Subject: Diffusion pump for our coating machines

We build vacuum coating machines and need a water-cooled oil diffusion pump for them, 120 a year. The pump we buy now costs too much and has to leave the machine for cleaning. We want to pay about 4,500 euros each.

It should pump at least 4,000 L/s of air at its inlet and reach 3e-5 Pa. Our backing line holds 10 Pa, comes down from above and ends in a bolted ISO-F 80 flange. Oil vapour in the chamber spoils our coatings, so keep it back.

The inlet mates with our valve: JIS B 2290 VG350, outside 450 mm, bore 350 mm, twelve M12 on a 420 mm circle. The valve and what hangs on it weigh up to 100 kg and stand on the pump. Floors differ, so the valve's underside can be anywhere from 620 to 680 mm above the floor. Fitters lean on things: allow 200 N sideways at the inlet.

Floor space is 800 x 800 mm. Our hoist limits the dry pump to 110 kg. It must arrive with the inlet closed vacuum-tight, so that we can test it alone, and one person must be able to lift the closure off by hand, so 12 kg at most.

Each machine has one 230 V, 16 A circuit. The cooling main gives 4 bar across the pump, and the water may warm by 10 K at most. Use G threads, 1/4 or smaller. If the water fails or the boiler runs dry, the pump must switch its heating off by itself.

Oil is expensive: 3 L per filling at most, drained with the pump in place. Once a year we take the valve off and clean the inside, also in place.

## Design

**Getting from 3e-5 Pa to 10 Pa**

The pump has to compress gas by 10 / 3e-5, or about 330,000. With two jets each would have to manage a ratio of about 580; with four it is about 24. I take four: three ring jets that drive gas down along a cooled wall, and an ejector that blows it into the foreline.

The inlet is fixed at 350 mm. I want a cooled cap over the top jet, since vapour straying upward from there is what would reach the chamber. The cap is 83 mm in radius at its lip and the barrel 179 mm inside, which leaves 790 cm2 open. Air arrives at about 11.6 L/s per cm2, so 9,160 L/s strikes that opening, and 4,000 L/s asks us to capture 44% of it. That is reasonable for this kind of pump, but only a test will prove it.

**A body that cools above and boils below**

The barrel is 368 mm outside with a 5 mm wall. Vacuum gives it a hoop stress of only 0.1 x 184 / 5 = 3.7 MPa. Even a long tube of this section would buckle only at 2.2 x 210,000 x (5 / 368)^3 = 1.2 MPa, against 0.1 MPa. Stainless would resist rust, but the price points to S235, bare and degreased inside, painted outside.

For cooling I compare a water jacket with a brazed coil. A jacket needs a second welded shell and wets the vacuum wall, so rust there ends as a leak. A copper coil keeps water off the steel. With about 15 m of tube and 4 bar across it, 8 x 0.8 mm tube passes about 7 L/min, and 2,600 W warms that by 5.3 K. A 6 mm tube would pass about 2.5 L/min and warm it by 15 K, so it is out. The coil comes in three lengths with couplings. Water enters at the top; a thin bleed tube takes trapped air past the coil to the outlet.

The boiler floor is turned from S235 plate and is 12 mm thick under the oil. Vacuum bows it by at most 0.2 mm if its edge is free to tilt; a 6 mm floor would bow eight times as much, and the heater has to lie flat on it. The oil, 2.7 L, stands 28 mm deep, 42 mm below the foreline's bore.

An element in the oil would need sealed lead-throughs and an open pump for every replacement. I put it outside, cast into an aluminium plate under the floor. 2,600 W draws 11.3 A, while 3,500 W would draw 15.2 A and leave nothing on a 16 A circuit. About 1,340 mm of 8 mm sheath lies in the plate, so it carries 7.7 W/cm2. Six studs with disc springs press the plate up. At 300 C it outgrows the floor by about 0.4 mm at the studs, and its 10 mm holes leave 1 mm round each M8. A ceramic board and a steel skirt close the underside.

**A stack that lifts out through the inlet**

Cleaning in place decides the inside. The jet tiers stand loose on one another, 2 mm apart on small angle spacers, and a single tie rod holds them down. Vapour at an estimated 160 Pa lifts the stack with 160 x 3.14 x 0.16^2 = 13 N; the spring on the rod gives about 33 N. A pin in the floor keeps the ejector aimed at the foreline.

The tiers are round shells of 1.5 mm sheet. Press tools for four shapes would be spread over only 120 pumps a year, so they are spun from DC01 on simple formers and nickel-plated. Spinning asks for generous corners: 4 mm on the sheet's middle line.

The cold cap would block the way out if its water tubes ran through the welded inlet flange. They run through a separate 17 mm ring on top instead. Ring, cap and tubes come off together, and the valve's bolts pass through the ring into the flange. The cap is spun copper on a stainless loop with its own water circuit.

**The way out to the backing line**

A straight side outlet would let condensed oil run off toward the backing pump. I turn the foreline upward to meet your line: a 60.3 mm neck, two conical gores and an 88.9 mm riser. Three overlapping half-plates in the riser leave no straight path for oil, and a pipe under the elbow returns it to the boiler through the drain pipe. The drain joins below the pool's surface, so oil seals this path.

**Standing at the right height**

Fixed legs would need up to 60 mm of shims under some 200 kg. Three M24 posts with a nut under and over each sleeve set the height and cannot rock. Valve, pump and a 200 N push put about 760 N on the worst arm. It is 12 x 25 mm and reaches 86 mm from wall to post: 760 x 86 / 1,250 = 52 MPa. The push alone bends the posts by about 0.3 mm at full height; 12 mm posts would give sixteen times that, against a valve piped up rigidly.

Mass shapes two of the plates. A full disc under the posts weighs 10 kg more than a ring, and a cover 14 mm thick all over 7 kg more than a stepped one. Both together would bring the pump to 115 kg. The cover has a 3 mm rim and a belly that takes it to 14 mm in the middle. A plain 3 mm plate, free to tilt at its edge, would sag by more than its own thickness under vacuum; one of 7 mm, the belly's thinnest, sees 77 MPa. A flat 8 mm plate would also be strong enough and simpler to make. I accept the turning for a stiffer middle and a spigot that finds the bore.

**Switching off by itself**

The terminal box hangs on two blocks brazed to the cooled wall, 14 mm clear of the boiler's rim. A thermostat on one block opens at 60 C if the water fails, and stays open until its button is pressed. One that resets itself would bring the heating back when the wall cools, even with the water still off. A cut-out with its bulb in the heater plate trips at 340 C on a dry boiler and needs a reset by hand. Both are in series with the element.

**Making and assembling it**

Flat parts are laser-cut and bent where needed, flanges turned from plate, small round parts turned from bar, tubes bent. Seals, fasteners, element, thermostat, cut-out, inlet plug and water tees are bought.

We weld floor, barrel, foreline, drain and arms, then braze on coils and blocks. Flanges are welded on and their seal faces cut afterwards; the heater face is also turned after welding, before its studs go on. Then come leak test and paint, heater, box and skirt, the stack from above, the cold-cap ring and the cover. Last, the body is lowered onto its posts by two eyes screwed into the inlet flange.

**Check against the brief**

- Speed 4,000 L/s, 3e-5 Pa, running against 10 Pa, oil kept from the chamber: to be tested.
- Inlet: met, 450 mm outside, 350 mm bore, twelve M12 on 420 mm. Valve bolts must be long enough to pass the 17 mm ring.
- Backing flange: ISO-F 80 in bolt circle, face and rim, met. The rim is 12 mm thick; 6 mm would save about 0.5 kg but is half the standard's. It stands above its hub because a water tee sits close below. Its place is a miss: if your line is 88.9 mm like the riser and comes straight down, it runs 225 + 44.5 - 266 = 3.5 mm into the inlet flange, and the test nipple sticks out 12 mm more. The riser must move out by at least 16 mm.
- Valve of 100 kg and 200 N push: the arms hold, at 52 MPa against a yield of 235 MPa; the 5 mm barrel wall round their welds is strained harder and is to be calculated, then tested.
- Valve face 620 to 680 mm: met, 601 to 705 mm.
- Floor space: met, 706 x 610 mm before hoses.
- Dry mass 110 kg: met by estimate, 98 kg as modelled and about 100 kg with the guard named below; to be weighed.
- Closure: 10.5 kg, met. Its tightness goes to the leak test.
- Circuit: met, 11.3 A.
- Water: 5.3 K by calculation, met; flow to be measured. Threads are G1/4 and G1/8, met.
- Switching off: built in for the coil's water and a dry boiler, to be tested. The thermostat can't sense a failure of the cold cap's water alone; that circuit needs a flow switch in series with the element, which is still missing. The price of the thermostat's reset by hand is pulling the plug and opening the box after each water failure.
- Oil: met, 2.7 L. Draining in place: met, though about 0.08 L stays below the drain.
- Cleaning in place: met, from above; the widest tier, 332 mm over its nozzle, passes the 350 mm bore.
- Price: not costed, so 4,500 euros isn't shown; parts, welding and assembly must be priced before release. Mild steel, spun tiers and bought controls serve it.

Two more weak spots remain. The cold cap's 6 mm water tubes stick out: 14 N at an end already puts 14 x 200 / 17 = 165 MPa into the tube, so hoses need their own support, and fittings a second spanner. That support isn't in the model yet: a bracket on the cold-cap ring must carry both tube ends, also when a fitter leans on them. The skirt, the boiler rim, the drain and the bare barrel below its coil are too hot to touch and have no guard, which is a miss. A perforated sheet guard must go round them all, clear of the hot steel and removable at the drain cap. Its shape and fixing are still to be worked out: it has to pass the arms, the foreline and the terminal box, and the pad for the name plate sits on the barrel where the guard would hide it; how warm it and the uncooled foreline elbow get has to be measured, and about 0.3 m2 of 1 mm steel adds at most 2.4 kg.

The model below still lacks the guard, the bracket for the tube ends, the flow switch and the riser's new place. I won't release the pump for building until it has them all.

design.py (build123d, millimetres) builds the pieces and their assembly, and ends with product, the parts list, where each made piece names the folder of its shop programs. Its other words: bodies: what moves as one, the first standing still; joins: how the copies of a body hold; joints: a tree, each at 0 in the pose drawn; after: joints that move first; stops: copies that meet at the end of a range; followers: pushed along until they touch; order: each copy with the way it comes from, and how far; show: about six seconds of the product at work; comes_out: pulls right out; carries: the load of its use; yearly: how many are made in a year; spec: the ratings, loads, sizes and flows of such a product; harnesses: wires and cables with their ends, holds and runs, cut to length; fills: oil, gas, sand, potting or vacuum in a vessel, not drawn. Part 1 of 2:

FILE: design.py
"""Water-cooled oil diffusion pump, 350 inlet, three ring jets and an ejector, on a three-post stand."""
from math import acos, asin, cos, degrees, radians, sin, sqrt, tan

from build123d import *


# Stand
BASE_D, BASE_BORE, BASE_T, ANCHOR_D = 610, 448, 8, 14
POST_R, POST_ANGLES = 270, (90, 210, 330)
POST_D, POST_L, POST_PITCH, POST_THREAD, POST_CHAMFER = 24, 413, 3, 160, 2
SOCKET_D, SOCKET_BORE, SOCKET_H, SET_SCREW_Z, SET_SCREW_ANGLE = 46, 24.5, 36, 23, 110
SLEEVE_D, SLEEVE_BORE, SLEEVE_H, SLEEVE_Z = 40, 26, 30, 305
ARM_H, ARM_T, LIFT = 25, 12, 72
EDGE, SLIP, BRAZE_GAP, WELD_GAP = 1, 0.2, 0.1, 0.3
NUT_H = {4: 3.2, 8: 6.8, 24: 12}
DROP = SLEEVE_Z - NUT_H[24] - (BASE_T + POST_L - POST_THREAD)  # to the end of the posts' thread

# Body
BARREL_R, BARREL_T, BARREL_Z = 184, 5, 217
FLOOR_Z, FLOOR_R, FLOOR_T, FLOOR_H = 190, 200, 12, 31  # dished boiler floor
RIM_R, RIM_H = 206, 14
PAD_W, PAD_H, PAD_Z, PAD_PROUD, PAD_ANGLE = 93, 49, 308.5, 3, 270
SHEET = 1.5

# Inlet: JIS B 2290 VG350, with tapped holes
FLANGE_D, INLET_D, FLANGE_T, FLANGE_Z, FLANGE_SOCKET = 450, 350, 14, 602, 5
BOLT_R, BOLT_D, BOLT_HOLE, BOLT_L = 210, 12, 14, 40
BOLT_ANGLES, EYE_ANGLES = range(15, 360, 30), (225, 45)
RING_EYE_ANGLES = (30, 210)  # threads for the lifting eyes, to take the cold-cap ring off
GROOVE_R, GROOVE_W, GROOVE_DEPTH, CORD = 190, 8, 4.5, 6
RING_T, RING_Z = 17, FLANGE_Z + FLANGE_T
COVER_D, COVER_T, COVER_Z = 448, 3, RING_Z + RING_T  # cover parts from the ring
SPIGOT_R, SPIGOT_H, BELLY_R, BELLY_H = INLET_D / 2 - 1, 4, 115, 11  # stiffens the cover against vacuum
BARREL_H = FLANGE_Z + FLANGE_SOCKET - BARREL_Z
SNIFF_R, SNIFF_D, NIPPLE_D, NIPPLE_DEPTH = 203, 4.2, 5, 7  # leak-test drillings to both seals
HOOD_L, HOOD_W, HOOD_H, HOOD_T, HOOD_R, HOOD_ANGLE = 132, 38, 36, 3, 100, 245
EAR_L, EAR_H, EAR_HOLE_AT, HOOD_HOLE, HOOD_NARROW, HOOD_RELIEF = 180, 29, (-82, 22), 6, 15, 7

# Foreline and drain, along +x
RISER_X, RISER_D, RISER_Z, RISER_T = 266, 88.9, 340, 5
NECK_D, NECK_Z, NECK_FROM, PIPE_T = 60.3, 299, 176, 3
GORE_TURN = 30  # two conical gores widen the bend from neck to riser; their seams are left unblended
GORE_L = (RISER_Z - NECK_Z) / (sin(radians(GORE_TURN)) + cos(radians(GORE_TURN)))
GORE_STEP = (RISER_D - NECK_D) / 4
GORE_TAPER = asin(GORE_STEP / GORE_L)
# Outlet: face, bolt circle and rim of ISO 1609 ISO-F 80
OUTLET_D, OUTLET_BORE, OUTLET_T, OUTLET_Z = 145, 83, 12, 403
OUTLET_PCD, OUTLET_HOLE, OUTLET_HOLES = 125, 9, 8
HUB_R, HUB_ROOT_R, HUB_H = 48, 52, 6  # stiffens the flange under its bolts
RISER_H = OUTLET_Z - RISER_Z
BAFFLE_D, BAFFLE_CHORD, BAFFLE_PITCH, BAFFLES, LEDGE_Z, STEM_D, STEM_L = 82.2, 12, 20, 3, 11, 6, 48
RETAINER_D, RETAINER_R, RETAINER_ARC = 1.6, OUTLET_BORE / 2 + SLIP, 330  # springs 0.2 into its groove's floor
RETAINER_Z = LEDGE_Z + (BAFFLES - 1) * BAFFLE_PITCH + SHEET
RISER_GROOVE = (OUTLET_BORE + RETAINER_D, RETAINER_Z, RETAINER_D + 2 * SLIP)  # (root, from, width)
RETURN_X, RETURN_D, RETURN_T, RETURN_TOP, RETURN_MITRE = 243, 18, 2, 275.5, 16
RETURN_HOLE = 10
DRAIN_X, DRAIN_Z, DRAIN_D, DRAIN_BORE, DRAIN_L = 194, 209, 20, 12, 108
COLLAR_D, COLLAR_FROM, COLLAR_TO, COLLAR_GROOVE = 27, 77, 86, (23, 80, 3)
CAP_D, CAP_FLATS, CAP_L = 33, 30, 26
CAP_THREAD, CAP_PITCH, CAP_THREAD_L, RELIEF, CAP_BORE, CAP_DEPTH = 24, 1.5, 10, 3, 20, 23
SEAL_D, SEAL_CORD, SEAL_AT, SEAL_W = 17, 2, 102, 2.8

# Jet stack; each tier is (throat radius, top). All three jets meet the wall within the coil
POOL_Z, FOOT_R = FLOOR_Z + FLOOR_T, 160
TIERS = [(125, 440), (85, 510), (46, 575)]
JET_GAP, JET_RIM, JET_THROAT, SPIN_R = 2, 12, 10, 4
LIP_W, LIP_ANGLE, JET_SKIRT, JET_ANGLE = 19, 40, 14, 55  # a nozzle's inner and outer cone
JET_CAP_Z = TIERS[-1][1] + JET_GAP + SHEET
SPACER_W, SPACER_LEG = 8, 10.5
FEED_D, FEED_Z, FEED_HOLES = 8, 7, 8  # oil ways under the pool's surface
KEY_R, KEY_ANGLE, KEY_HOLE, KEY_Z = 157.5, 202.5, 12, 4.3  # a pin keeps the ejector aimed at the neck
EJECTOR_D, EJECTOR_HOLE, EJECTOR_THROAT, EJECTOR_MOUTH, EJECTOR_TAIL, EJECTOR_NOSE = 29, 25, 20, 26, 12, 12
CHIMNEY_D, CHIMNEY_Z, CHIMNEY_L = 127, POOL_Z + 3, 332  # gives the top jet a seventh of the pool
SPLASH_D, SPLASH_TAB, SPLASH_Z = 280, 20, 275
BOSS_D, BOSS_H = 24, 14  # the tie rod's seat on the floor
ROD_D, ROD_HOLE, ROD_THREAD, ROD_PITCH, ROD_END, ROD_NECK, ROD_RELIEF = 10, 10.2, 8, 1.25, 12, 6.2, 2.5
COLD_TOP_R, COLD_R, COLD_H, COLD_T, COLD_Z = 60, 82, 66, 2, 608  # hangs on its water loop, clear of the rod
SPRING_D, SPRING_WIRE, SPRING_COILS, SPRING_FREE, SPRING_L = 14.5, 1.3, 3, 21, 12  # about 30 N on the jets
ROD_Z = POOL_Z + BOSS_H
ROD_L = JET_CAP_Z + SPRING_L - ROD_Z  # from shoulder to shoulder

# Water
COIL_D, COIL_T, COIL_PITCH, COIL_TOP, COIL_ANGLE, COIL_JOINT = 8, 0.8, 22.8, 591.5, 280, 60
COIL_R = BARREL_R + BRAZE_GAP + COIL_D / 2
FORE_R = RISER_D / 2 + BRAZE_GAP + COIL_D / 2
UPPER_LEAD, FORE_LEAD = (20, 32, 40, 38), (12, 16, 35, 18)  # to the tees: (straight, radius, degrees, straight)
LINK_ANGLE = degrees(acos((COIL_R + FORE_R) / RISER_X))  # the common tangent of both coils
LINK_SPAN = RISER_X * sin(radians(LINK_ANGLE))
SPLAY = 14  # the ends leave the wall this far before a joint, to give its coupling room
# (degrees, pitch) upward; three lengths, coupled at the back, since a tube is 6 m long
COIL_WINDS = [[(540 - LINK_ANGLE, 10), (900 + COIL_JOINT - SPLAY, COIL_PITCH)], [(1440 - 2 * SPLAY, COIL_PITCH)],
              [(1080 + COIL_ANGLE - COIL_JOINT - SPLAY, COIL_PITCH)]]
COIL_RISES = [sum(turn * pitch / 360 for turn, pitch in winds) for winds in COIL_WINDS]
COIL_FOOT = COIL_TOP - sum(COIL_RISES)
FORE_END = 284  # the lead passes between two of the outlet's nuts
FORE_Z, FORE_WIND, FORE_PITCH = 357, 540 + FORE_END - LINK_ANGLE, 15
COIL_TAIL, FORE_TAIL, LAP, LINK_D, LINK_T, LINK_END = 34, 20, 8, 10, 0.9, 24
TEE_STOP, TEE_END, GASKET_T = 12, 20, 1.5
ORIFICE_D = 0.8  # the bleed tube passes air, and only 6% of the water
BLEED_D, BLEED_T, BLEED_KNEE, BLEED_ANGLE = 5, 0.8, 548, 208
BLEED_RUN = [(250, 522), (250, 357), (106, 357), (80, 343), (0, 343)]  # (distance from the lower tee, height)
LOOP_D, LOOP_T, LOOP_Z, LOOP_ANGLE, LOOP_Y, LOOP_REACH = 6, 1, 623, 210, 80, 326
LOOP_R, LOOP_JOG, SPOT_D, SPOT_R = 50, (140, 90), 9, 208
LAND_R, LOOP_CLEAR = 162, 7  # the loop is brazed in a short land on the vacuum side
HOSE_SOCKET_D, HOSE_SOCKET_L = 13, 44
HEXAGON_L, SUPPLY_FLATS, RETURN_FLATS, PORT_DEPTH, PORT_DRILLED = 8, 19, 15, 11, 14  # spanner flats and ports
G14, G18 = (13.157, 1.337), (9.728, 0.907)  # ISO 228 G1/4 and G1/8: diameter, pitch
PORT_CORE = {G14: 11.8, G18: 8.8}

# Heater
HEATER_D, HEATER_T, STUD_R, STUD_HOLE, STUD_ANGLES = 310, 14, 105, 10, range(30, 360, 60)
ELEMENT_D, ELEMENT_OUT, ELEMENT_IN, ELEMENT_SWEEP = 8, 135, 75, 160
ELEMENT_Y, ELEMENT_BEND, ELEMENT_REACH, HEATER_DRAFT = 20, 20, 228, 3
BULB_D, BULB_L, BULB_HOLE, BULB_DEPTH, GLAND_D, GLAND_L = 6, 60, 6.1, 62, 8, 10  # the cut-out's bulb
WASHER_T, ROD_WASHER_T, DISC_T, DISC_H, BOARD_D, BOARD_T, BOARD_HOLE = 2, 1.6, 0.8, 1, 396, 12, 18
HEATER_Z, ELEMENT_Z = FLOOR_Z - HEATER_T, FLOOR_Z - HEATER_T / 2
DISC_Z = HEATER_Z - WASHER_T - DISC_H
BOARD_Z = DISC_Z - 2 * NUT_H[8]
SKIRT_R, SKIRT_Z = FLOOR_R + 0.5, 155
SKIRT_H = FLOOR_Z + FLOOR_H - RIM_H - SKIRT_Z - SHEET

# Terminal box: it hangs on the cooled wall, and reaches down to the element without touching the boiler
BOX_ANGLE, BOX_R, BOX_Z, BOX_W, BOX_H, BOX_DEPTH = 120, 220, 326, 80, 320, 60
SKIRT_NOTCHES = [(0, 24, 10), (BOX_ANGLE, 54, 29)]  # (angle, width, depth) for drain and element
BLOCK_W, BLOCK_T, BLOCK_YS = 70, 10, (65, 131.5)  # wall blocks between the coil's turns
FIX_X, STAT_X, STAT_WINDOW, EARTH_AT, TOOTHED_T = 28, 12, (36, 20), (20, 25), 1
SIDE_Z, PLUG_Y, FUSE_Y, CUTOUT_Y, CUTOUT_PITCH, RESET_HOLE = 22, 128, 98, 10, 28, 10  # in the side walls
LEAD_Y, LEAD_SLOT, BOX_HOLE = ELEMENT_Z - BOX_Z, 11, 4.5
LID_LAP, LID_SCREW_Z, LID_PITCH, EAVES = 20, 50, 220, 8
PLUG_CUT, PLUG_PITCH = (24.5, 32.5), 42  # panel cut-out of an IEC 60320 C22 inlet
FUSE_HOLE, FUSE_FLAT = 12.4, 5.6  # panel hole of a holder for 6.3 x 32 fuses
CLINCH = {3: (4.2, 6.3, 1.5), 4: (5.4, 7.9, 2)}  # self-clinching nuts: hole, body, height

UP = (Align.CENTER, Align.CENTER, Align.MIN)
DOWN = (Align.CENTER, Align.CENTER, Align.MAX)
FLIP = Rot(180, 0, 0)


def polar(r, angle, z=0):
    return Vector(r * cos(radians(angle)), r * sin(radians(angle)), z)


def around(r, angle, z):
    """A place on a circle, with its x pointing outward."""
    return Rot(0, 0, angle) * Pos(r, 0, z)


def on_wall(r, angle, z):
    """A place on a round wall, with its z pointing outward and its y up."""
    return Plane(polar(r, angle, z), x_dir=polar(1, angle + 90), z_dir=polar(1, angle)).location


def elbow_node(n):
    """Where two axes of the elbow meet, and the radius of the ball that both skins touch there."""
    steps = [polar(GORE_L, GORE_TURN * k).rotate(Axis.X, 90) for k in range(n + 1, 3)]
    return Vector(RISER_X, 0, RISER_Z) - sum(steps, Vector()), NECK_D / 2 + n * GORE_STEP


def mitre(n):
    """The plane of the elbow's seam n, facing downstream."""
    centre, r = elbow_node(n)
    tapers = {k: GORE_TAPER * (k in (1, 2)) for k in (n, n + 1)}
    normal = sum((polar(1 / cos(a), GORE_TURN * k) for k, a in tapers.items()), Vector()).rotate(Axis.X, 90)
    return Plane(centre, z_dir=normal).offset(-r * sum(map(tan, tapers.values())) / normal.length)


def tee_place(straight, radius, bend, length):
    """Where a tee sits, seen from the end of its coil's windings."""
    return Pos(radius, straight) * Rot(0, 0, 90 - bend) * Pos(length + TEE_STOP, radius)


GORES = [Pos(elbow_node(n)[0]) * Rot(0, 270 - GORE_TURN * (n + 1), 0) for n in range(2)]  # z points upstream
UPPER_TEE = around(COIL_R, COIL_ANGLE, COIL_TOP) * tee_place(*UPPER_LEAD)
LOWER_TEE = Pos(RISER_X, 0) * around(FORE_R, FORE_END, FORE_Z + FORE_WIND * FORE_PITCH / 360) * tee_place(*FORE_LEAD)
BOX = on_wall(BOX_R, BOX_ANGLE, BOX_Z)


def on_side(side, y, z=SIDE_Z):
    """A place on a side wall of the box, with its z pointing outward."""
    return Pos(side * BOX_W / 2, y, z) * Rot(0, 90 * side, 0)


PLUG, FUSE, CUTOUT, STAT = on_side(1, PLUG_Y), on_side(-1, FUSE_Y), on_side(-1, CUTOUT_Y), Pos(0, BLOCK_YS[0])
LID_SEATS = [on_side(side, y, LID_SCREW_Z) for side in (1, -1) for y in (-LID_PITCH / 2, LID_PITCH / 2)]

# Middle lines (x, z) of the bent strips
PAD_X = (PAD_W - SHEET) / 2
PAD_FOOT = sqrt(BARREL_R**2 - (PAD_W / 2 - SHEET) ** 2) - BARREL_R
PAD_LINE = [(-PAD_X, PAD_FOOT), (-PAD_X, PAD_PROUD), (PAD_X, PAD_PROUD), (PAD_X, PAD_FOOT)]
SPACER_LINE = [(JET_GAP - SPACER_LEG, JET_GAP / 2), (JET_GAP / 2, JET_GAP / 2), (JET_GAP / 2, JET_GAP - SPACER_LEG)]
BOX_HALF, LID_HALF, LID_TOP = (BOX_W - SHEET) / 2, (BOX_W + SLIP + SHEET) / 2, BOX_DEPTH + EDGE + SHEET / 2
BOX_LINE = [(-BOX_HALF, BOX_DEPTH), (-BOX_HALF, SHEET / 2), (BOX_HALF, SHEET / 2), (BOX_HALF, BOX_DEPTH)]
LID_LINE = [(-LID_HALF, BOX_DEPTH - LID_LAP), (-LID_HALF, LID_TOP), (LID_HALF, LID_TOP), (LID_HALF, BOX_DEPTH - LID_LAP)]
LID_L, LID_FOOT, LID_FOOT_W = BOX_H - EDGE, BOX_H / 2 + 2 * SHEET, BOX_W - 2 * SHEET


def turned(outline):
    """An outline of (radius, z), revolved."""
    with BuildPart() as part:
        with BuildSketch(Plane.XZ):
            Polygon(*outline, align=None)
        revolve(axis=Axis.Z)
    return part.part


def annulus(d, bore, h):
    with BuildPart() as part:
        Cylinder(d / 2, h, align=UP)
        Hole(bore / 2)
    return part.part


def sheet_section(points, t, radius):
    """The section of formed sheet about a middle line with rounded corners."""
    with BuildSketch() as section:
        with BuildLine():
            FilletPolyline(*points, radius=radius)
        trace(line_width=t)
    return section.sketch


def spun(points, t):
    with BuildPart() as part:
        with BuildSketch(Plane.XZ):
            add(sheet_section(points, t, SPIN_R))
        revolve(axis=Axis.Z)
    return part.part


def strip(points, t, width):
    """Sheet bent with an inside radius of one thickness."""
    with BuildPart() as part:
        with BuildSketch(Plane.XZ):
            add(sheet_section(points, t, 1.5 * t))
        extrude(amount=width / 2, both=True)
    return part.part


def tube(path, d, wall):
    with BuildPart() as part:
        with BuildSketch(Plane(path @ 0, z_dir=path % 0)):
            Circle(d / 2)
            Circle(d / 2 - wall, mode=Mode.SUBTRACT)
        sweep(path=path)
    return part.part


def winding(radius, turn, pitch):
    """Coil tube rising anticlockwise from +x, a quarter turn or less at a time."""
    steps = int(turn // 90) + 1
    rise = pitch * turn / 360 / steps
    with BuildPart() as arc:
        with BuildLine():
            Helix(pitch, rise, radius)
        with BuildSketch(Plane.XZ), Locations((radius, 0)):
            Circle(COIL_D / 2)
            Circle(COIL_D / 2 - COIL_T, mode=Mode.SUBTRACT)
        sweep(is_frenet=True)
    return [around(0, k * turn / steps, k * rise) * arc.part for k in range(steps)]


def coil(radius, winds, tail, lead):
    """Windings between a level tail and a level lead."""
    angle = z = 0
    with BuildPart() as part:
        with Locations(on_wall(0, 270, 0) * Pos(radius, 0)):
            add(annulus(COIL_D, COIL_D - 2 * COIL_T, tail))
        for turn, pitch in winds:
            with Locations(around(0, angle, z)):
                add(winding(radius, turn, pitch))
            angle, z = angle + turn, z + turn * pitch / 360
        with Locations(around(radius, angle, z)):
            add(tube(lead, COIL_D, COIL_T))
    return part.part


# ---- Stand

def make_base_ring():
    with BuildPart() as part:
        add(annulus(BASE_D, BASE_BORE, BASE_T))
        with Locations(*[polar(POST_R, a + 60) for a in POST_ANGLES]):
            Hole(ANCHOR_D / 2)
    return part.part


def make_post_socket():
    with BuildPart() as part:
        Cylinder(SOCKET_D / 2, SOCKET_H, align=UP)
        chamfer(part.edges().sort_by(Axis.Z)[-1], EDGE)
        Hole(SOCKET_BORE / 2)
        with Locations(on_wall(0, 0, SET_SCREW_Z)):
            Cylinder(4, SOCKET_D, align=UP, mode=Mode.SUBTRACT)  # M8
    return part.part


def make_post():
    with BuildPart() as part:
        Cylinder(POST_D / 2, POST_L, align=UP)
        chamfer(part.edges().sort_by(Axis.Z)[-1], POST_CHAMFER)
    return part.part


def make_sleeve():
    with BuildPart() as part:
        Cylinder(SLEEVE_D / 2, SLEEVE_H, align=UP)
        chamfer(part.edges().filter_by(GeomType.CIRCLE), EDGE)
        Hole(SLEEVE_BORE / 2)
    return part.part


def make_arm():
    with BuildPart() as part:
        Box(ARM_T, ARM_H, POST_R - SLEEVE_D / 2 - BARREL_R, align=UP)
    return part.part


# ---- Body

def make_boiler_floor():
    seat, under_rim = BARREL_Z - FLOOR_Z, FLOOR_H - RIM_H
    with BuildPart() as part:  # the sloping side centres the jet stack
        add(turned([(0, 0), (FLOOR_R, 0), (FLOOR_R, under_rim), (RIM_R, under_rim), (RIM_R, FLOOR_H - EDGE),
                    (RIM_R - EDGE, FLOOR_H), (BARREL_R + WELD_GAP, FLOOR_H), (BARREL_R + WELD_GAP, seat),
                    (BARREL_R - BARREL_T, seat), (FOOT_R + 1, FLOOR_T), (0, FLOOR_T)]))
        with Locations((0, 0, FLOOR_T + BOSS_H)):
            Cylinder(BOSS_D / 2, BOSS_H, align=DOWN)
            Hole(ROD_THREAD / 2, BOSS_H)
        with Locations(on_wall(DRAIN_X, 0, DRAIN_Z - FLOOR_Z)):
            Cylinder((DRAIN_D + SLIP) / 2, RIM_R, align=UP, mode=Mode.SUBTRACT)
            Cylinder(DRAIN_BORE / 2, DRAIN_X - FOOT_R, align=DOWN, mode=Mode.SUBTRACT)
    return part.part


def make_barrel():
    with BuildPart() as part:
        add(annulus(2 * BARREL_R, 2 * (BARREL_R - BARREL_T), BARREL_H))
        with Locations(on_wall(0, 0, NECK_Z + WELD_GAP - BARREL_Z)):  # the neck lies on the bottom of its hole
            Cylinder(NECK_D / 2 + WELD_GAP, RIM_R, align=UP, mode=Mode.SUBTRACT)
    return part.part


def grooved_ring(t):
    with BuildPart() as part:
        add(annulus(FLANGE_D, INLET_D, t))
        chamfer(part.edges().filter_by(GeomType.CIRCLE).group_by(SortBy.RADIUS)[-1], EDGE / 2)
        with BuildSketch(Plane.XY.offset(t)):
            Circle(GROOVE_R + GROOVE_W)
            Circle(GROOVE_R, mode=Mode.SUBTRACT)
        extrude(amount=-GROOVE_DEPTH, mode=Mode.SUBTRACT)
    return part.part


def make_inlet_flange():
    with BuildPart() as part:
        add(grooved_ring(FLANGE_T))
        Cylinder(BARREL_R + WELD_GAP, FLANGE_SOCKET, align=UP, mode=Mode.SUBTRACT)
        with Locations(*[polar(BOLT_R, a) for a in BOLT_ANGLES]):
            Hole(BOLT_D / 2)
    return part.part


def make_name_pad():
    return strip(PAD_LINE, SHEET, PAD_H)


# ---- Cold-cap ring and blanking cover

def make_cold_cap_ring():
    level = LOOP_Z - RING_Z
    with BuildPart() as part:
        add(grooved_ring(RING_T))
        with Locations(*[polar(BOLT_R, a) for a in BOLT_ANGLES]):
            Hole(BOLT_HOLE / 2)
        with Locations(*[polar(BOLT_R, a) for a in RING_EYE_ANGLES]):
            Hole(BOLT_D / 2)
        with Locations(on_wall(SPOT_R, LOOP_ANGLE, level)), Locations((-LOOP_Y, 0), (LOOP_Y, 0)):
            Hole((LOOP_D + SLIP) / 2, SPOT_R - LOOP_JOG[0])
            Hole(LOOP_CLEAR / 2, SPOT_R - LAND_R)
            Cylinder(SPOT_D / 2, SPOT_D, align=UP, mode=Mode.SUBTRACT)  # spot face for the drill
        with Locations(on_wall(FLANGE_D / 2, 0, level)):
            Hole(NIPPLE_D / 2, NIPPLE_DEPTH)
            Hole(SNIFF_D / 2, FLANGE_D / 2 - SNIFF_R)
        with Locations((SNIFF_R, 0)):
            Hole(NIPPLE_D / 2)
    return part.part


def make_blanking_cover():
    with BuildPart() as part:
        Cylinder(COVER_D / 2, COVER_T, align=UP)
        chamfer(part.edges().sort_by(Axis.Z)[-1], EDGE)
        add(turned([(0, 0), (0, -BELLY_H), (BELLY_R, -BELLY_H), (SPIGOT_R, -SPIGOT_H), (SPIGOT_R, 0)]))
        with Locations(*[polar(BOLT_R, a) for a in BOLT_ANGLES]):
            Hole(BOLT_HOLE / 2)
    return part.part


HOOD_WEDGE = [(HOOD_RELIEF - HOOD_L / 2, -HOOD_NARROW), (HOOD_RELIEF - HOOD_L / 2, -HOOD_W), (HOOD_L / 2 - HOOD_RELIEF, -HOOD_W)]


def make_cover_bracket():
    """A hooded grip: the web stands on y = 0, and the hood opens toward -y and widens toward its cheek."""
    end, top, half = (HOOD_L - HOOD_T) / 2, HOOD_H - HOOD_T / 2, HOOD_L / 2 - HOOD_RELIEF
    with BuildPart() as part:
        with Locations((0, -(HOOD_W + HOOD_RELIEF) / 2)):
            add(strip([(half, top), (end, top), (end, 0)], HOOD_T, HOOD_W - HOOD_RELIEF))
        web = [(-HOOD_W, top), (-HOOD_T / 2, top), (-HOOD_T / 2, 0)]
        add(strip(web, HOOD_T, 2 * half), rotation=(0, 0, 90))
        with BuildSketch():
            Polygon(*HOOD_WEDGE, align=None)
        extrude(amount=HOOD_H, mode=Mode.SUBTRACT)
        with BuildSketch(Plane.XZ):
            Rectangle(EAR_L, EAR_H, align=(Align.CENTER, Align.MIN))
            with Locations(EAR_HOLE_AT):
                Circle(HOOD_HOLE / 2, mode=Mode.SUBTRACT)
        extrude(amount=HOOD_T)
        with BuildSketch(Plane.YZ), Locations((-HOOD_W / 2, HOOD_H / 2)):
            Circle(HOOD_HOLE / 2)
        extrude(amount=HOOD_L, mode=Mode.SUBTRACT)
    return part.part


# ---- Foreline and drain

def make_foreline_neck():
    with BuildPart() as part:
        add(annulus(NECK_D, NECK_D - 2 * PIPE_T, RISER_X - NECK_FROM), rotation=(0, 90, 0))
        split(bisect_by=Plane(Pos(-NECK_FROM, 0, -NECK_Z) * mitre(0).location), keep=Keep.BOTTOM)
    return part.part


def gore_line(n, depth):
    """The cone of gore n before it is mitred, that far under its skin."""
    return [((elbow_node(n)[1] - depth) / cos(GORE_TAPER) - z * tan(GORE_TAPER), z) for z in (GORE_L, -1.4 * GORE_L)]


def gore_mitres(n):
    return [Plane(GORES[n].inverse() * mitre(k).location) for k in (n, n + 1)]


def gore(n):
    start, end = gore_mitres(n)
    with BuildPart() as part:
        add(turned([*gore_line(n, PIPE_T), *reversed(gore_line(n, 0))]))
        split(bisect_by=start)
        split(bisect_by=end, keep=Keep.BOTTOM)
    return part.part


RETURN_PORT = GORES[0].inverse() * Pos(RETURN_X, 0, RETURN_TOP)


def make_lower_gore():
    with BuildPart() as part:
        add(gore(0))
        with Locations(RETURN_PORT):
            Cylinder((RETURN_D + SLIP) / 2, RETURN_D, mode=Mode.SUBTRACT)
    return part.part


def make_upper_gore():
    return gore(1)


def make_foreline_riser():
    root, start, width = RISER_GROOVE
    with BuildPart() as part:
        with Locations((0, 0, -RISER_H)):
            add(annulus(RISER_D, RISER_D - 2 * RISER_T, 2 * RISER_H))
        split(bisect_by=Plane(Pos(-RISER_X, 0, -RISER_Z) * mitre(2).location))
        with Locations((0, 0, LEDGE_Z)):
            Cylinder(OUTLET_BORE / 2, RISER_H, align=UP, mode=Mode.SUBTRACT)
        with Locations((0, 0, start)):
            Cylinder(root / 2, width, align=UP, mode=Mode.SUBTRACT)
    return part.part


def make_outlet_flange():
    with BuildPart() as part:
        Cone(HUB_R, HUB_ROOT_R, HUB_H, align=DOWN)
        Hole(RISER_D / 2 + WELD_GAP)
        add(annulus(OUTLET_D, OUTLET_BORE, OUTLET_T))
        with PolarLocations(OUTLET_PCD / 2, OUTLET_HOLES, 180 / OUTLET_HOLES):
            Hole(OUTLET_HOLE / 2)
    return part.part


def make_baffle_plate():
    with BuildPart() as part:
        add(annulus(BAFFLE_D, STEM_D + 2 * SLIP, SHEET))
        split(bisect_by=Plane.YZ.offset(BAFFLE_CHORD), keep=Keep.BOTTOM)
    return part.part


def make_baffle_stem():
    with BuildPart() as part:
        Cylinder(STEM_D / 2, STEM_L, align=UP)
    return part.part


def make_retaining_ring():
    with BuildPart() as part:
        Torus(RETAINER_R, RETAINER_D / 2, major_angle=RETAINER_ARC, align=None)
    return part.part


def make_oil_return_pipe():
    with BuildPart() as part:
        add(annulus(RETURN_D, RETURN_D - 2 * RETURN_T, RETURN_TOP))
        split(bisect_by=Plane(Pos(0, 0, RETURN_TOP - DRAIN_Z) * Rot(0, -RETURN_MITRE, 0)), keep=Keep.BOTTOM)
        Cylinder(DRAIN_D / 2, 2 * RETURN_D, rotation=(0, 90, 0), mode=Mode.SUBTRACT)  # coped to the drain pipe
    return part.part


DRAIN_NOSE = [(CAP_BORE / 2 - 0.6, DRAIN_L), ((CAP_BORE - SLIP) / 2, DRAIN_L - EDGE),
              ((CAP_BORE - SLIP) / 2, COLLAR_TO + CAP_THREAD_L + EDGE), (CAP_THREAD / 2 - EDGE, COLLAR_TO + CAP_THREAD_L + EDGE),
              (CAP_THREAD / 2, COLLAR_TO + CAP_THREAD_L), (CAP_THREAD / 2, COLLAR_TO), (COLLAR_D / 2, COLLAR_TO),
              (COLLAR_D / 2, COLLAR_FROM)]
DRAIN_GROOVES = [(SEAL_D, SEAL_AT, SEAL_W), (CAP_THREAD - 2.5, COLLAR_TO, RELIEF), COLLAR_GROOVE]  # (root, from, width)


def make_drain_pipe():
    with BuildPart() as part:
        add(turned([(0, 0), (0, DRAIN_L), *DRAIN_NOSE, (DRAIN_D / 2, COLLAR_FROM), (DRAIN_D / 2, 0)]))
        for root, start, width in DRAIN_GROOVES:
            with Locations((0, 0, start)):
                add(annulus(CAP_D, root, width), mode=Mode.SUBTRACT)
        Hole(DRAIN_BORE / 2)
        with Locations(on_wall(0, 90, RETURN_X - DRAIN_X)):
            Cylinder(RETURN_HOLE / 2, DRAIN_D, align=UP, mode=Mode.SUBTRACT)
    return part.part


CAP_SEAT = [(CAP_BORE / 2 + 0.6, CAP_THREAD_L + RELIEF), (CAP_BORE / 2, CAP_THREAD_L + RELIEF + 1.5), (CAP_BORE / 2, CAP_DEPTH)]


def make_drain_cap():
    with BuildPart() as part:
        Cylinder(CAP_D / 2, CAP_L, align=UP)
        chamfer(part.edges().filter_by(GeomType.CIRCLE), EDGE)
        with BuildSketch():
            RegularPolygon(CAP_FLATS / 2, 6, major_radius=False)
        extrude(amount=CAP_L, mode=Mode.INTERSECT)
        Hole(CAP_THREAD / 2, CAP_THREAD_L)
        with Locations((0, 0, CAP_THREAD_L)):
            Cylinder(CAP_THREAD / 2 + SLIP, RELIEF, align=UP, mode=Mode.SUBTRACT)
        add(turned([(0, CAP_THREAD_L + RELIEF), *CAP_SEAT, (0, CAP_DEPTH)]), mode=Mode.SUBTRACT)
    return part.part


# ---- Jet stack

def skirt_line(below, top):
    """The throat and flare that make a nozzle round the tier below."""
    r, z = TIERS[below][0], TIERS[below][1] - top
    throat = r + JET_GAP + 2 * SLIP + SHEET / 2
    return [(throat, z + JET_GAP + SHEET / 2), (throat, z - JET_THROAT),
            (throat + JET_SKIRT * tan(radians(JET_ANGLE)), z - JET_THROAT - JET_SKIRT)]


def tier_line(n):
    """Rim, throat, lip and waist; the lip throws the jet clear of the skirt under it."""
    r, top = TIERS[n][0] - SHEET / 2, TIERS[n][1]
    waist = r + LIP_W if n else FOOT_R - SHEET / 2
    nozzle = [(r - JET_RIM, -SHEET / 2), (r, -SHEET / 2), (r, -JET_THROAT - EDGE),
              (waist, -JET_THROAT - EDGE - (waist - r) / tan(radians(LIP_ANGLE)))]
    if n == 0:
        return [*nozzle, (waist, POOL_Z - top)]
    skirt = skirt_line(n - 1, top)
    return [*nozzle, (waist, skirt[0][1]), *skirt]


JET_CAP_LINE = [(ROD_HOLE / 2, -SHEET / 2), *skirt_line(-1, JET_CAP_Z)]
COLD_CAP_LINE = [(0, -COLD_T / 2), (COLD_TOP_R, -COLD_T / 2), (COLD_R, -COLD_H)]
TIER_HOLES = [*[(360 * k / FEED_HOLES, POOL_Z + FEED_Z, FEED_D) for k in range(FEED_HOLES)],
              (KEY_ANGLE, POOL_Z + KEY_Z, KEY_HOLE), (0, NECK_Z, EJECTOR_HOLE)]  # (angle, height, diameter)
EJECTOR_LINE = [((EJECTOR_HOLE - SLIP) / 2, -EJECTOR_TAIL), ((EJECTOR_HOLE - SLIP) / 2, 0), (EJECTOR_D / 2, 0)]


def make_base_tier():
    with BuildPart() as part:
        add(spun(tier_line(0), SHEET))
        for angle, z, d in TIER_HOLES:
            with Locations(on_wall(FOOT_R, angle, z - TIERS[0][1])):
                Hole(d / 2, 2 * SHEET)
    return part.part


def make_middle_tier():
    return spun(tier_line(1), SHEET)


def make_upper_tier():
    return spun(tier_line(2), SHEET)


def make_ejector_nozzle():
    return turned([*EJECTOR_LINE, (EJECTOR_D / 2, EJECTOR_NOSE), (EJECTOR_MOUTH / 2, EJECTOR_NOSE),
                   (EJECTOR_THROAT / 2, 0), (EJECTOR_THROAT / 2, -EJECTOR_TAIL)])


def make_jet_cap():
    return spun(JET_CAP_LINE, SHEET)


def make_cold_cap():
    return spun(COLD_CAP_LINE, COLD_T)


def make_nozzle_spacer():
    return strip(SPACER_LINE, JET_GAP, SPACER_W)


def make_chimney():
    return annulus(CHIMNEY_D, CHIMNEY_D - 2 * SHEET, CHIMNEY_L)


def make_splash_baffle():
    reach = FOOT_R - SHEET - SLIP / 2  # the thin tier gives to the three tabs
    with BuildPart() as part:
        with BuildSketch():
            Circle(SPLASH_D / 2)
            with PolarLocations(SPLASH_D / 2, 3):
                Rectangle(SPLASH_D / 4, SPLASH_TAB)
            Circle(reach, mode=Mode.INTERSECT)
            Circle(CHIMNEY_D / 2 + 1, mode=Mode.SUBTRACT)
        extrude(amount=SHEET)
    return part.part


def make_tie_rod():
    with BuildPart() as part:
        with Locations((0, 0, -ROD_END)):
            Cylinder(ROD_THREAD / 2, ROD_L + 2 * ROD_END, align=UP)
        chamfer(part.edges().filter_by(GeomType.CIRCLE), EDGE)
        with Locations((0, 0, -ROD_RELIEF), (0, 0, ROD_L)):
            add(annulus(ROD_D, ROD_NECK, ROD_RELIEF), mode=Mode.SUBTRACT)
        Cylinder(ROD_D / 2, ROD_L, align=UP)
    return part.part


def make_jet_spring():
    return annulus(SPRING_D, SPRING_D - 2 * SPRING_WIRE, SPRING_L)


# ---- Water

def make_lower_coil():
    return coil(COIL_R, COIL_WINDS[0], COIL_TAIL, Line((0, 0), (0, COIL_TAIL)))


def make_middle_coil():
    return coil(COIL_R, COIL_WINDS[1], COIL_TAIL, Line((0, 0), (0, COIL_TAIL)))


def lead_path(straight, radius, bend, length):
    with BuildLine() as path:
        Line((0, 0), (0, straight))
        arc = JernArc((0, straight), (0, 1), radius, -bend)
        PolarLine(arc @ 1, length, 90 - bend)
    return path.wire()


def make_upper_coil():
    return coil(COIL_R, COIL_WINDS[2], COIL_TAIL, lead_path(*UPPER_LEAD))


def make_foreline_coil():
    return coil(FORE_R, [(FORE_WIND, FORE_PITCH)], FORE_TAIL, lead_path(*FORE_LEAD))


def coupling_path():
    start, end = [(around(COIL_R, s * SPLAY, 0) * Pos(0, s * (LAP - COIL_TAIL))).position for s in (-1, 1)]
    with BuildLine() as path:
        FilletPolyline(start, (COIL_R / cos(radians(SPLAY)), 0), end, radius=2 * LINK_D)
    return path.wire()


def make_coil_coupling():
    return tube(coupling_path(), LINK_D, LINK_T)


def link_path():
    length, rise = LINK_SPAN - COIL_TAIL - FORE_TAIL + 2 * LAP, FORE_Z - COIL_FOOT
    with BuildLine() as path:
        FilletPolyline((0, 0, 0), (0, -LINK_END, 0), (0, LINK_END - length, rise), (0, -length, rise), radius=2 * LINK_D)
    return path.wire()


def make_link_tube():
    return tube(link_path(), LINK_D, LINK_T)


def bleed_path():
    upper, lower = UPPER_TEE.position - (0, 0, TEE_STOP), LOWER_TEE.position - (0, 0, TEE_STOP)
    run = [polar(distance, BLEED_ANGLE, z) + (lower.X, lower.Y) for distance, z in BLEED_RUN]
    with BuildLine() as path:
        FilletPolyline(upper, (upper.X, upper.Y, BLEED_KNEE), *run, lower, radius=2 * BLEED_D)
    return path.wire()


def make_bleed_tube():
    return tube(bleed_path(), BLEED_D, BLEED_T)


def loop_path():
    low = COLD_Z + LOOP_D / 2 + BRAZE_GAP / 2 - LOOP_Z
    with BuildLine() as path:
        for s in (-1, 1):
            FilletPolyline((LOOP_REACH, s * LOOP_Y, 0), (LOOP_JOG[0], s * LOOP_Y, 0), (LOOP_JOG[1], s * LOOP_R, low),
                           (0, s * LOOP_R, low), radius=LOOP_R)
        ThreePointArc((0, -LOOP_R, low), (-LOOP_R, 0, low), (0, LOOP_R, low))
    return path.wire()


def make_water_loop():
    return tube(loop_path(), LOOP_D, LOOP_T)


def socket_line(flats):
    r, corner, neck = HOSE_SOCKET_D / 2, 0.56 * flats, HOSE_SOCKET_L - HEXAGON_L
    return [(flats / 2 - SLIP, HOSE_SOCKET_L), (corner, HOSE_SOCKET_L - EDGE), (corner, neck), (r, neck - 2.5 * (corner - r)),
            (r, EDGE), (r - EDGE, 0)]


def hose_socket(flats, thread):
    """The hexagon takes a spanner, and its face a DIN 7603 sealing ring."""
    with BuildPart() as part:
        add(turned([(0, 0), (0, HOSE_SOCKET_L), *socket_line(flats)]))
        with BuildSketch():
            RegularPolygon(flats / 2, 6, major_radius=False)
        extrude(amount=HOSE_SOCKET_L, mode=Mode.INTERSECT)
        Hole((LOOP_D + BRAZE_GAP) / 2)
        with Locations((0, 0, HOSE_SOCKET_L)):
            Hole(PORT_CORE[thread] / 2, PORT_DRILLED)
            Hole(thread[0] / 2, PORT_DEPTH)
    return part.part


def make_supply_socket():
    return hose_socket(SUPPLY_FLATS, G14)


def make_return_socket():
    return hose_socket(RETURN_FLATS, G18)


# ---- Heater, skirt and terminal box

def element_path():
    entry = degrees(asin((ELEMENT_Y + ELEMENT_BEND) / (ELEMENT_OUT + ELEMENT_BEND)))
    half = [(ELEMENT_BEND, entry - 90), (ELEMENT_OUT, ELEMENT_SWEEP - entry), ((ELEMENT_OUT - ELEMENT_IN) / 2, 180)]
    with BuildLine() as path:
        edge = Line((ELEMENT_REACH, ELEMENT_Y), (polar(ELEMENT_OUT + ELEMENT_BEND, entry).X, ELEMENT_Y))
        for radius, turn in [*half, (ELEMENT_IN, -2 * ELEMENT_SWEEP), *reversed(half)]:
            edge = JernArc(edge @ 1, edge % 1, radius, turn)
        Line(edge @ 1, (ELEMENT_REACH, -ELEMENT_Y))
    return path.wire()


def heater_disc(t):
    edge = HEATER_D / 2 - t / 2 * tan(radians(HEATER_DRAFT))
    return turned([(0, -t / 2), (edge, -t / 2), (HEATER_D / 2, 0), (edge, t / 2), (0, t / 2)])


def make_heater_plate():
    with BuildPart() as part:  # cast round the element
        add(heater_disc(HEATER_T))
        add(make_heating_element(), mode=Mode.SUBTRACT)
        with Locations(on_wall(HEATER_D / 2, 0, 0)):
            Hole(BULB_HOLE / 2, BULB_DEPTH)
            Hole(GLAND_D / 2, GLAND_L + 2)
        with Locations(*[polar(STUD_R, a) for a in STUD_ANGLES]):
            Hole(STUD_HOLE / 2)
    return part.part


def stud_disc(d, t, hole):
    with BuildPart() as part:
        Cylinder(d / 2, t, align=UP)
        with Locations(*[polar(STUD_R, a) for a in STUD_ANGLES]):
            Hole(hole / 2)
    return part.part


def make_insulation_board():
    return stud_disc(BOARD_D, BOARD_T, BOARD_HOLE)


def make_skirt_bottom():
    return stud_disc(2 * SKIRT_R, SHEET, STUD_HOLE)  # the skirt is drawn tight round it before its seam is welded


def make_boiler_skirt():
    with BuildPart() as part:
        add(annulus(2 * (SKIRT_R + SHEET), 2 * SKIRT_R, SKIRT_H))
        for angle, width, depth in SKIRT_NOTCHES:
            with Locations(on_wall(SKIRT_R, angle, SKIRT_H)):
                Box(width, 2 * depth, 10, mode=Mode.SUBTRACT)
    return part.part


def block_outline(stock=0):
    with BuildSketch() as outline:
        with Locations((stock, 0)):
            Rectangle(BOX_R / 2, BLOCK_W, align=(Align.MAX, Align.CENTER))
        with Locations((-BOX_R, 0)):
            Circle(BARREL_R, mode=Mode.SUBTRACT)
    return outline.sketch


BLOCK_THREADS = [(s * y, d) for y, d in ((FIX_X, 4), (STAT_X, 3)) for s in (-1, 1)]


def make_wall_block():
    with BuildPart() as part:
        extrude(block_outline(), BLOCK_T / 2, both=True)
        for y, d in BLOCK_THREADS:
            with Locations(on_wall(0, 0, 0) * Pos(y, 0)):
                Hole(d / 2, d + 5)
    return part.part


def fuse_hole(play=0):
    with BuildSketch() as hole:
        Circle(FUSE_HOLE / 2 - play)
        split(bisect_by=Plane.XZ.offset(FUSE_FLAT - play), keep=Keep.BOTTOM)
    return hole.sketch


def back_holes():
    with BuildSketch() as holes:
        with Locations(*[(x, y) for x in (-FIX_X, FIX_X) for y in BLOCK_YS]):
            SlotOverall(BOX_HOLE + 2 * EDGE, BOX_HOLE + EDGE / 2, rotation=90)
        with Locations(STAT):
            RectangleRounded(*STAT_WINDOW, 3)
        with Locations(*[(x, -BOX_H / 2) for x in (-ELEMENT_Y, 0, ELEMENT_Y)]):  # open, so that the heater drops out
            SlotCenterToCenter(BOX_H + 2 * (LEAD_Y + EDGE), LEAD_SLOT, rotation=90)
    return holes.sketch


def side_holes(side):
    """The holes of one side wall, seen from outside, about the line on which its units sit."""
    with BuildSketch() as holes:
        with Locations((side * (SIDE_Z - LID_SCREW_Z), 0)), GridLocations(0, LID_PITCH, 1, 2):
            Circle(CLINCH[4][0] / 2)
        if side > 0:
            with Locations((0, PLUG_Y)):
                Rectangle(*PLUG_CUT)
                with GridLocations(0, PLUG_PITCH, 1, 2):
                    Circle(CLINCH[3][0] / 2)
        else:
            with Locations((0, FUSE_Y)):
                add(fuse_hole())
            with Locations((0, CUTOUT_Y)):
                Circle(RESET_HOLE / 2)
                with GridLocations(0, CUTOUT_PITCH, 1, 2):
                    Circle(BOX_HOLE / 2)
    return holes.sketch


def make_terminal_box():
    with BuildPart() as part:
        add(strip(BOX_LINE, SHEET, BOX_H))
        extrude(back_holes(), SHEET, mode=Mode.SUBTRACT)
        for side in (-1, 1):
            with BuildSketch(on_side(side, 0)):
                add(side_holes(side))
            extrude(amount=-SHEET, mode=Mode.SUBTRACT)
    return part.part


def make_box_roof():
    with BuildPart() as part:
        with BuildSketch():
            RectangleRounded(BOX_W + 2 * EAVES, BOX_DEPTH + 2 * EAVES, 3)
        extrude(amount=SHEET)
    return part.part


def make_terminal_lid():
    with BuildPart() as part:  # laps over both sides and shuts the bottom
        add(strip(LID_LINE, SHEET, LID_L))
        add(strip([(0, LID_TOP), (LID_FOOT, LID_TOP), (LID_FOOT, 0)], SHEET, LID_FOOT_W), rotation=(0, 0, -90))
        with Locations(*LID_SEATS):
            Cylinder(BOX_HOLE / 2 + SLIP, 4 * SHEET, mode=Mode.SUBTRACT)
    return part.part


# ---- Bought parts

def hexagon(flats, h):
    with BuildPart() as part:
        Cylinder(flats * 0.58, h, align=UP)
        chamfer(part.edges().filter_by(GeomType.CIRCLE), flats * 0.07)
        with BuildSketch():
            RegularPolygon(flats / 2, 6, major_radius=False)
        extrude(amount=h, mode=Mode.INTERSECT)
    return part.part


def make_nut(d, flats):
    with BuildPart() as part:
        add(hexagon(flats, NUT_H[d]))
        Hole(d / 2)
    return part.part


def make_cover_bolt():
    with BuildPart() as part:
        add(hexagon(18, 7.5))
        Cylinder(BOLT_D / 2, BOLT_L, align=DOWN)
        chamfer(part.edges().sort_by(Axis.Z)[0], 0.6)
    return part.part


def make_pan_screw(d, length, head_d, head_h):
    with BuildPart() as part:
        Cylinder(head_d / 2, head_h, align=UP)
        fillet(part.edges().sort_by(Axis.Z)[-1], head_h / 2)
        Cylinder(d / 2, length, align=DOWN)
    return part.part


def make_set_screw():
    with BuildPart() as part:
        Cylinder(4, 16, align=DOWN)
        chamfer(part.edges().sort_by(Axis.Z)[0], 0.6)
        with BuildSketch():
            RegularPolygon(2, 6, major_radius=False)
        extrude(amount=-6, mode=Mode.SUBTRACT)
    return part.part


def make_lifting_eye():
    with BuildPart() as part:
        with Locations((0, 0, 19)):
            Torus(17, 3.5, rotation=(90, 0, 0))
        split(bisect_by=Plane.XY)
        Cone(12, 11, 10, align=UP)
        Cylinder(BOLT_D / 2, BOLT_L, align=DOWN)
    return part.part


def make_weld_stud(d, length, flange):
    with BuildPart() as part:
        Cylinder(d / 2, length, align=UP)
        Cylinder(flange / 2, 1, align=UP)
    return part.part


def make_disc_spring():
    return turned([(11.5, 0), (11.5, DISC_T), (4.1, DISC_H), (4.1, DISC_H - DISC_T)])  # pressed from 1.55 high: 700 N


def make_clinch_nut(d):
    hole, body, height = CLINCH[d]
    with BuildPart() as part:
        Cylinder(body / 2, height, align=UP)
        Cylinder(hole / 2, 0.9, align=DOWN)
        Hole(d / 2)
    return part.part


def make_o_ring(bore, cord):
    with BuildPart() as part:
        Torus((bore + cord) / 2, cord / 2)
    return part.part


def make_water_tee():
    with BuildPart() as part:
        with Locations(on_wall(-9, 0, 0)):
            Cylinder(9, TEE_END + 9, align=UP)
            fillet(part.edges().sort_by(Axis.X)[0], 1)
            Cylinder(6, 7, align=DOWN)
        Cylinder(4.5, 14, align=DOWN)
        with Locations(on_wall(16, 180, 0)):
            add(hexagon(14, 12))
        with Locations((0, 0, -23)):
            add(hexagon(10, 9))
        with Locations(on_wall(TEE_STOP, 180, 0)):
            Cylinder(COIL_D / 2, 20, align=UP, mode=Mode.SUBTRACT)
            Hole(COIL_D / 2 - COIL_T)
        with Locations(on_wall(TEE_END, 0, 0)):
            Hole(G14[0] / 2, PORT_DEPTH)
        with Locations((0, 0, -TEE_STOP)):
            Cylinder(BLEED_D / 2, 20, align=DOWN, mode=Mode.SUBTRACT)
            Cylinder(ORIFICE_D / 2, TEE_STOP, align=UP, mode=Mode.SUBTRACT)
    return part.part


def make_hose_barb(thread, length, flats, head, hose, barbs):
    with BuildPart() as part:
        add(hexagon(flats, head))
        Cylinder(thread / 2, length, align=DOWN)
        with Locations(*[(0, 0, head + 4.4 * k) for k in range(barbs)]):
            Cone(hose / 2 + 0.5, hose / 2, 4.4, align=UP)
        Hole(hose / 2 - 1)
    return part.part


def make_heating_element():
    path = element_path()
    with BuildPart() as part:
        with BuildSketch(Plane(path @ 0, z_dir=path % 0)):
            Circle(ELEMENT_D / 2)
        sweep(path=path)
        with Locations(on_wall(ELEMENT_REACH, 0, 0)), GridLocations(2 * ELEMENT_Y, 0, 2, 1):
            Cylinder(3.5, 4, align=UP)  # ceramic bead
            Box(0.8, 6.3, 12, align=UP)
    return part.part


def make_wall_thermostat():
    with BuildPart() as part:
        with BuildSketch():
            SlotOverall(32, 8)
        extrude(amount=0.8)
        Cylinder(8, 13, align=UP)
        Cylinder(2, 15, align=UP)  # the reset button, between the blades
        with GridLocations(12, 0, 2, 1):
            Box(0.8, 6.3, 22, align=UP)
        with GridLocations(2 * STAT_X, 0, 2, 1):
            Hole(1.7)
    return part.part


CUTOUT_BODY = (34, 44, 28)


def make_thermal_cutout():
    with BuildPart() as part:
        Box(*CUTOUT_BODY, align=DOWN)
        Cylinder(4, 8, align=UP)  # the reset button stands outside the box
        with Locations((0, 0, -CUTOUT_BODY[2])), GridLocations(0, CUTOUT_PITCH, 1, 2):
            Box(0.8, 6.3, 9, align=DOWN)
        with GridLocations(0, CUTOUT_PITCH, 1, 2):
            Hole(2, 8)
    return part.part


def make_cutout_bulb():
    mouth, x = HEATER_D / 2 - BOX_R, 7 - BOX_W / 2
    with BuildPart() as part:  # the capillary's spare length is left off
        with BuildLine() as capillary:
            FilletPolyline((0, LEAD_Y, mouth), (0, LEAD_Y, 4), (0, LEAD_Y + 40, 4), (x, LEAD_Y + 80, SIDE_Z),
                           (x, CUTOUT_Y - CUTOUT_BODY[1] / 2, SIDE_Z), radius=6)
        with BuildSketch(Plane(capillary.wire() @ 0)):
            Circle(0.75)
        sweep()
        with Locations((0, LEAD_Y, mouth)):
            Cylinder(BULB_D / 2, BULB_L, align=DOWN)
            Cylinder(GLAND_D / 2, GLAND_L, align=DOWN)
            add(hexagon(10, 5), rotation=(0, 0, 30))
    return part.part


def make_fuse_holder():
    with BuildPart() as part:
        with BuildSketch():
            add(fuse_hole(SLIP))
        extrude(amount=-34)
        Cylinder(8, 10, align=UP)  # the cap, which holds the fuse
        with Locations((-4, 0, -34), (4, 0, -34)):
            Box(0.8, 6.3, 9, align=DOWN)
    return part.part


def make_fuse_nut():
    with BuildPart() as part:
        add(hexagon(16, 3))
        Hole(FUSE_HOLE / 2 - SLIP)
    return part.part


PLUG_PINS = {"L": (4, 7), "N": (4, -7), "PE": (-5, 0)}


def make_power_inlet():
    with BuildPart() as part:
        Box(30, 52, 3, align=UP)
        Box(PLUG_CUT[0] - 0.5, PLUG_CUT[1] - 0.5, 20, align=DOWN)
        with Locations((0, 0, 3)):
            Box(21, 29, 20, align=DOWN, mode=Mode.SUBTRACT)
        with Locations(*[(*at, -2) for at in PLUG_PINS.values()]):
            Box(0.8, 6.3, 26, align=DOWN)
        with GridLocations(0, PLUG_PITCH, 1, 2):
            Hole(2)
    return part.part


if __name__ == "__main__":
    socket, post, sleeve, arm, set_screw = make_post_socket(), make_post(), make_sleeve(), make_arm(), make_set_screw()
    spacer, baffle, tee = make_nozzle_spacer(), make_baffle_plate(), make_water_tee()
    bolt, eye, seal = make_cover_bolt(), make_lifting_eye(), make_o_ring(2 * GROOVE_R, CORD)
    nut_24, nut_8, nut_4 = make_nut(24, 36), make_nut(8, 13), make_nut(4, 7)
    stud, washer, disc = make_weld_stud(8, 40, 9), annulus(24, 8.4, WASHER_T), make_disc_spring()
    screw_4, screw_3 = make_pan_screw(4, 8, 8, 3.1), make_pan_screw(3, 8, 5.6, 2.4)
    clinch_4, clinch_3, toothed = make_clinch_nut(4), make_clinch_nut(3), annulus(8, 4.3, TOOTHED_T)
    coupling, block = make_coil_coupling(), make_wall_block()
    box_seats = [BOX * Pos(x, y, SHEET) for x in (-FIX_X, FIX_X) for y in BLOCK_YS]
    earth_seats = [BOX * Pos(*EARTH_AT, SHEET + z) for z in (1, 2 + TOOTHED_T + NUT_H[4])]
    lid_seats = [BOX * seat * Pos(0, 0, SHEET + SLIP / 2) for seat in LID_SEATS]
    inlet_seats = [BOX * PLUG * Pos(0, s * PLUG_PITCH / 2) for s in (-1, 1)]
    loop = around(0, LOOP_ANGLE, LOOP_Z)
    assembly = Compound(children=[
        make_base_ring(),  # Base ring-1
        *[around(POST_R, a, BASE_T) * Rot(0, 0, SET_SCREW_ANGLE) * socket for a in POST_ANGLES],  # Post socket
        *[around(POST_R, a, BASE_T) * post for a in POST_ANGLES],  # Post
        *[around(POST_R, a, BASE_T) * on_wall(POST_D / 2 + 16, SET_SCREW_ANGLE, SET_SCREW_Z) * set_screw
          for a in POST_ANGLES],  # Set screw
        *[around(POST_R, a, SLEEVE_Z - NUT_H[24]) * nut_24 for a in POST_ANGLES],  # Height nut
        *[around(POST_R, a, SLEEVE_Z + SLEEVE_H) * nut_24 for a in POST_ANGLES],  # Lock nut
        *[around(POST_R, a, SLEEVE_Z) * sleeve for a in POST_ANGLES],  # Sleeve
        *[on_wall(BARREL_R, a, SLEEVE_Z + SLEEVE_H / 2) * arm for a in POST_ANGLES],  # Arm
        Pos(0, 0, FLOOR_Z) * make_boiler_floor(),  # Boiler floor-1
        Pos(0, 0, BARREL_Z) * make_barrel(),  # Barrel-1
        Pos(0, 0, FLANGE_Z) * make_inlet_flange(),  # Inlet flange-1
        on_wall(BARREL_R, PAD_ANGLE, PAD_Z) * make_name_pad(),  # Name pad-1

        Pos(0, 0, RING_Z) * make_cold_cap_ring(),  # Cold cap ring-1
        on_wall(FLANGE_D / 2, 0, LOOP_Z) * make_hose_barb(NIPPLE_D, 5, 8, 3, 4, 2),  # Test nipple-1
        *[Pos(0, 0, z - GROOVE_DEPTH / 2) * seal for z in (RING_Z, COVER_Z)],  # Inlet O-ring
        Pos(0, 0, COVER_Z) * make_blanking_cover(),  # Blanking cover-1
        around(HOOD_R, HOOD_ANGLE, COVER_Z + COVER_T) * Rot(0, 0, 90) * make_cover_bracket(),  # Cover bracket-1
        *[around(BOLT_R, a, COVER_Z + COVER_T) * bolt for a in BOLT_ANGLES if a not in EYE_ANGLES],  # Cover bolt
        *[Pos(polar(BOLT_R, a, COVER_Z + COVER_T)) * eye for a in EYE_ANGLES],  # Lifting eye
        Pos(NECK_FROM, 0, NECK_Z) * make_foreline_neck(),  # Foreline neck-1
        GORES[0] * make_lower_gore(),  # Lower gore-1
        GORES[1] * make_upper_gore(),  # Upper gore-1
        Pos(RISER_X, 0, RISER_Z) * make_foreline_riser(),  # Foreline riser-1
        Pos(RISER_X, 0, OUTLET_Z) * make_outlet_flange(),  # Outlet flange-1
        *[Pos(RISER_X, 0, RISER_Z + LEDGE_Z + k * BAFFLE_PITCH) * Rot(0, 0, 180 * k) * baffle
          for k in range(BAFFLES)],  # Baffle plate
        Pos(RISER_X, 0, RISER_Z + LEDGE_Z - 3) * make_baffle_stem(),  # Baffle stem-1
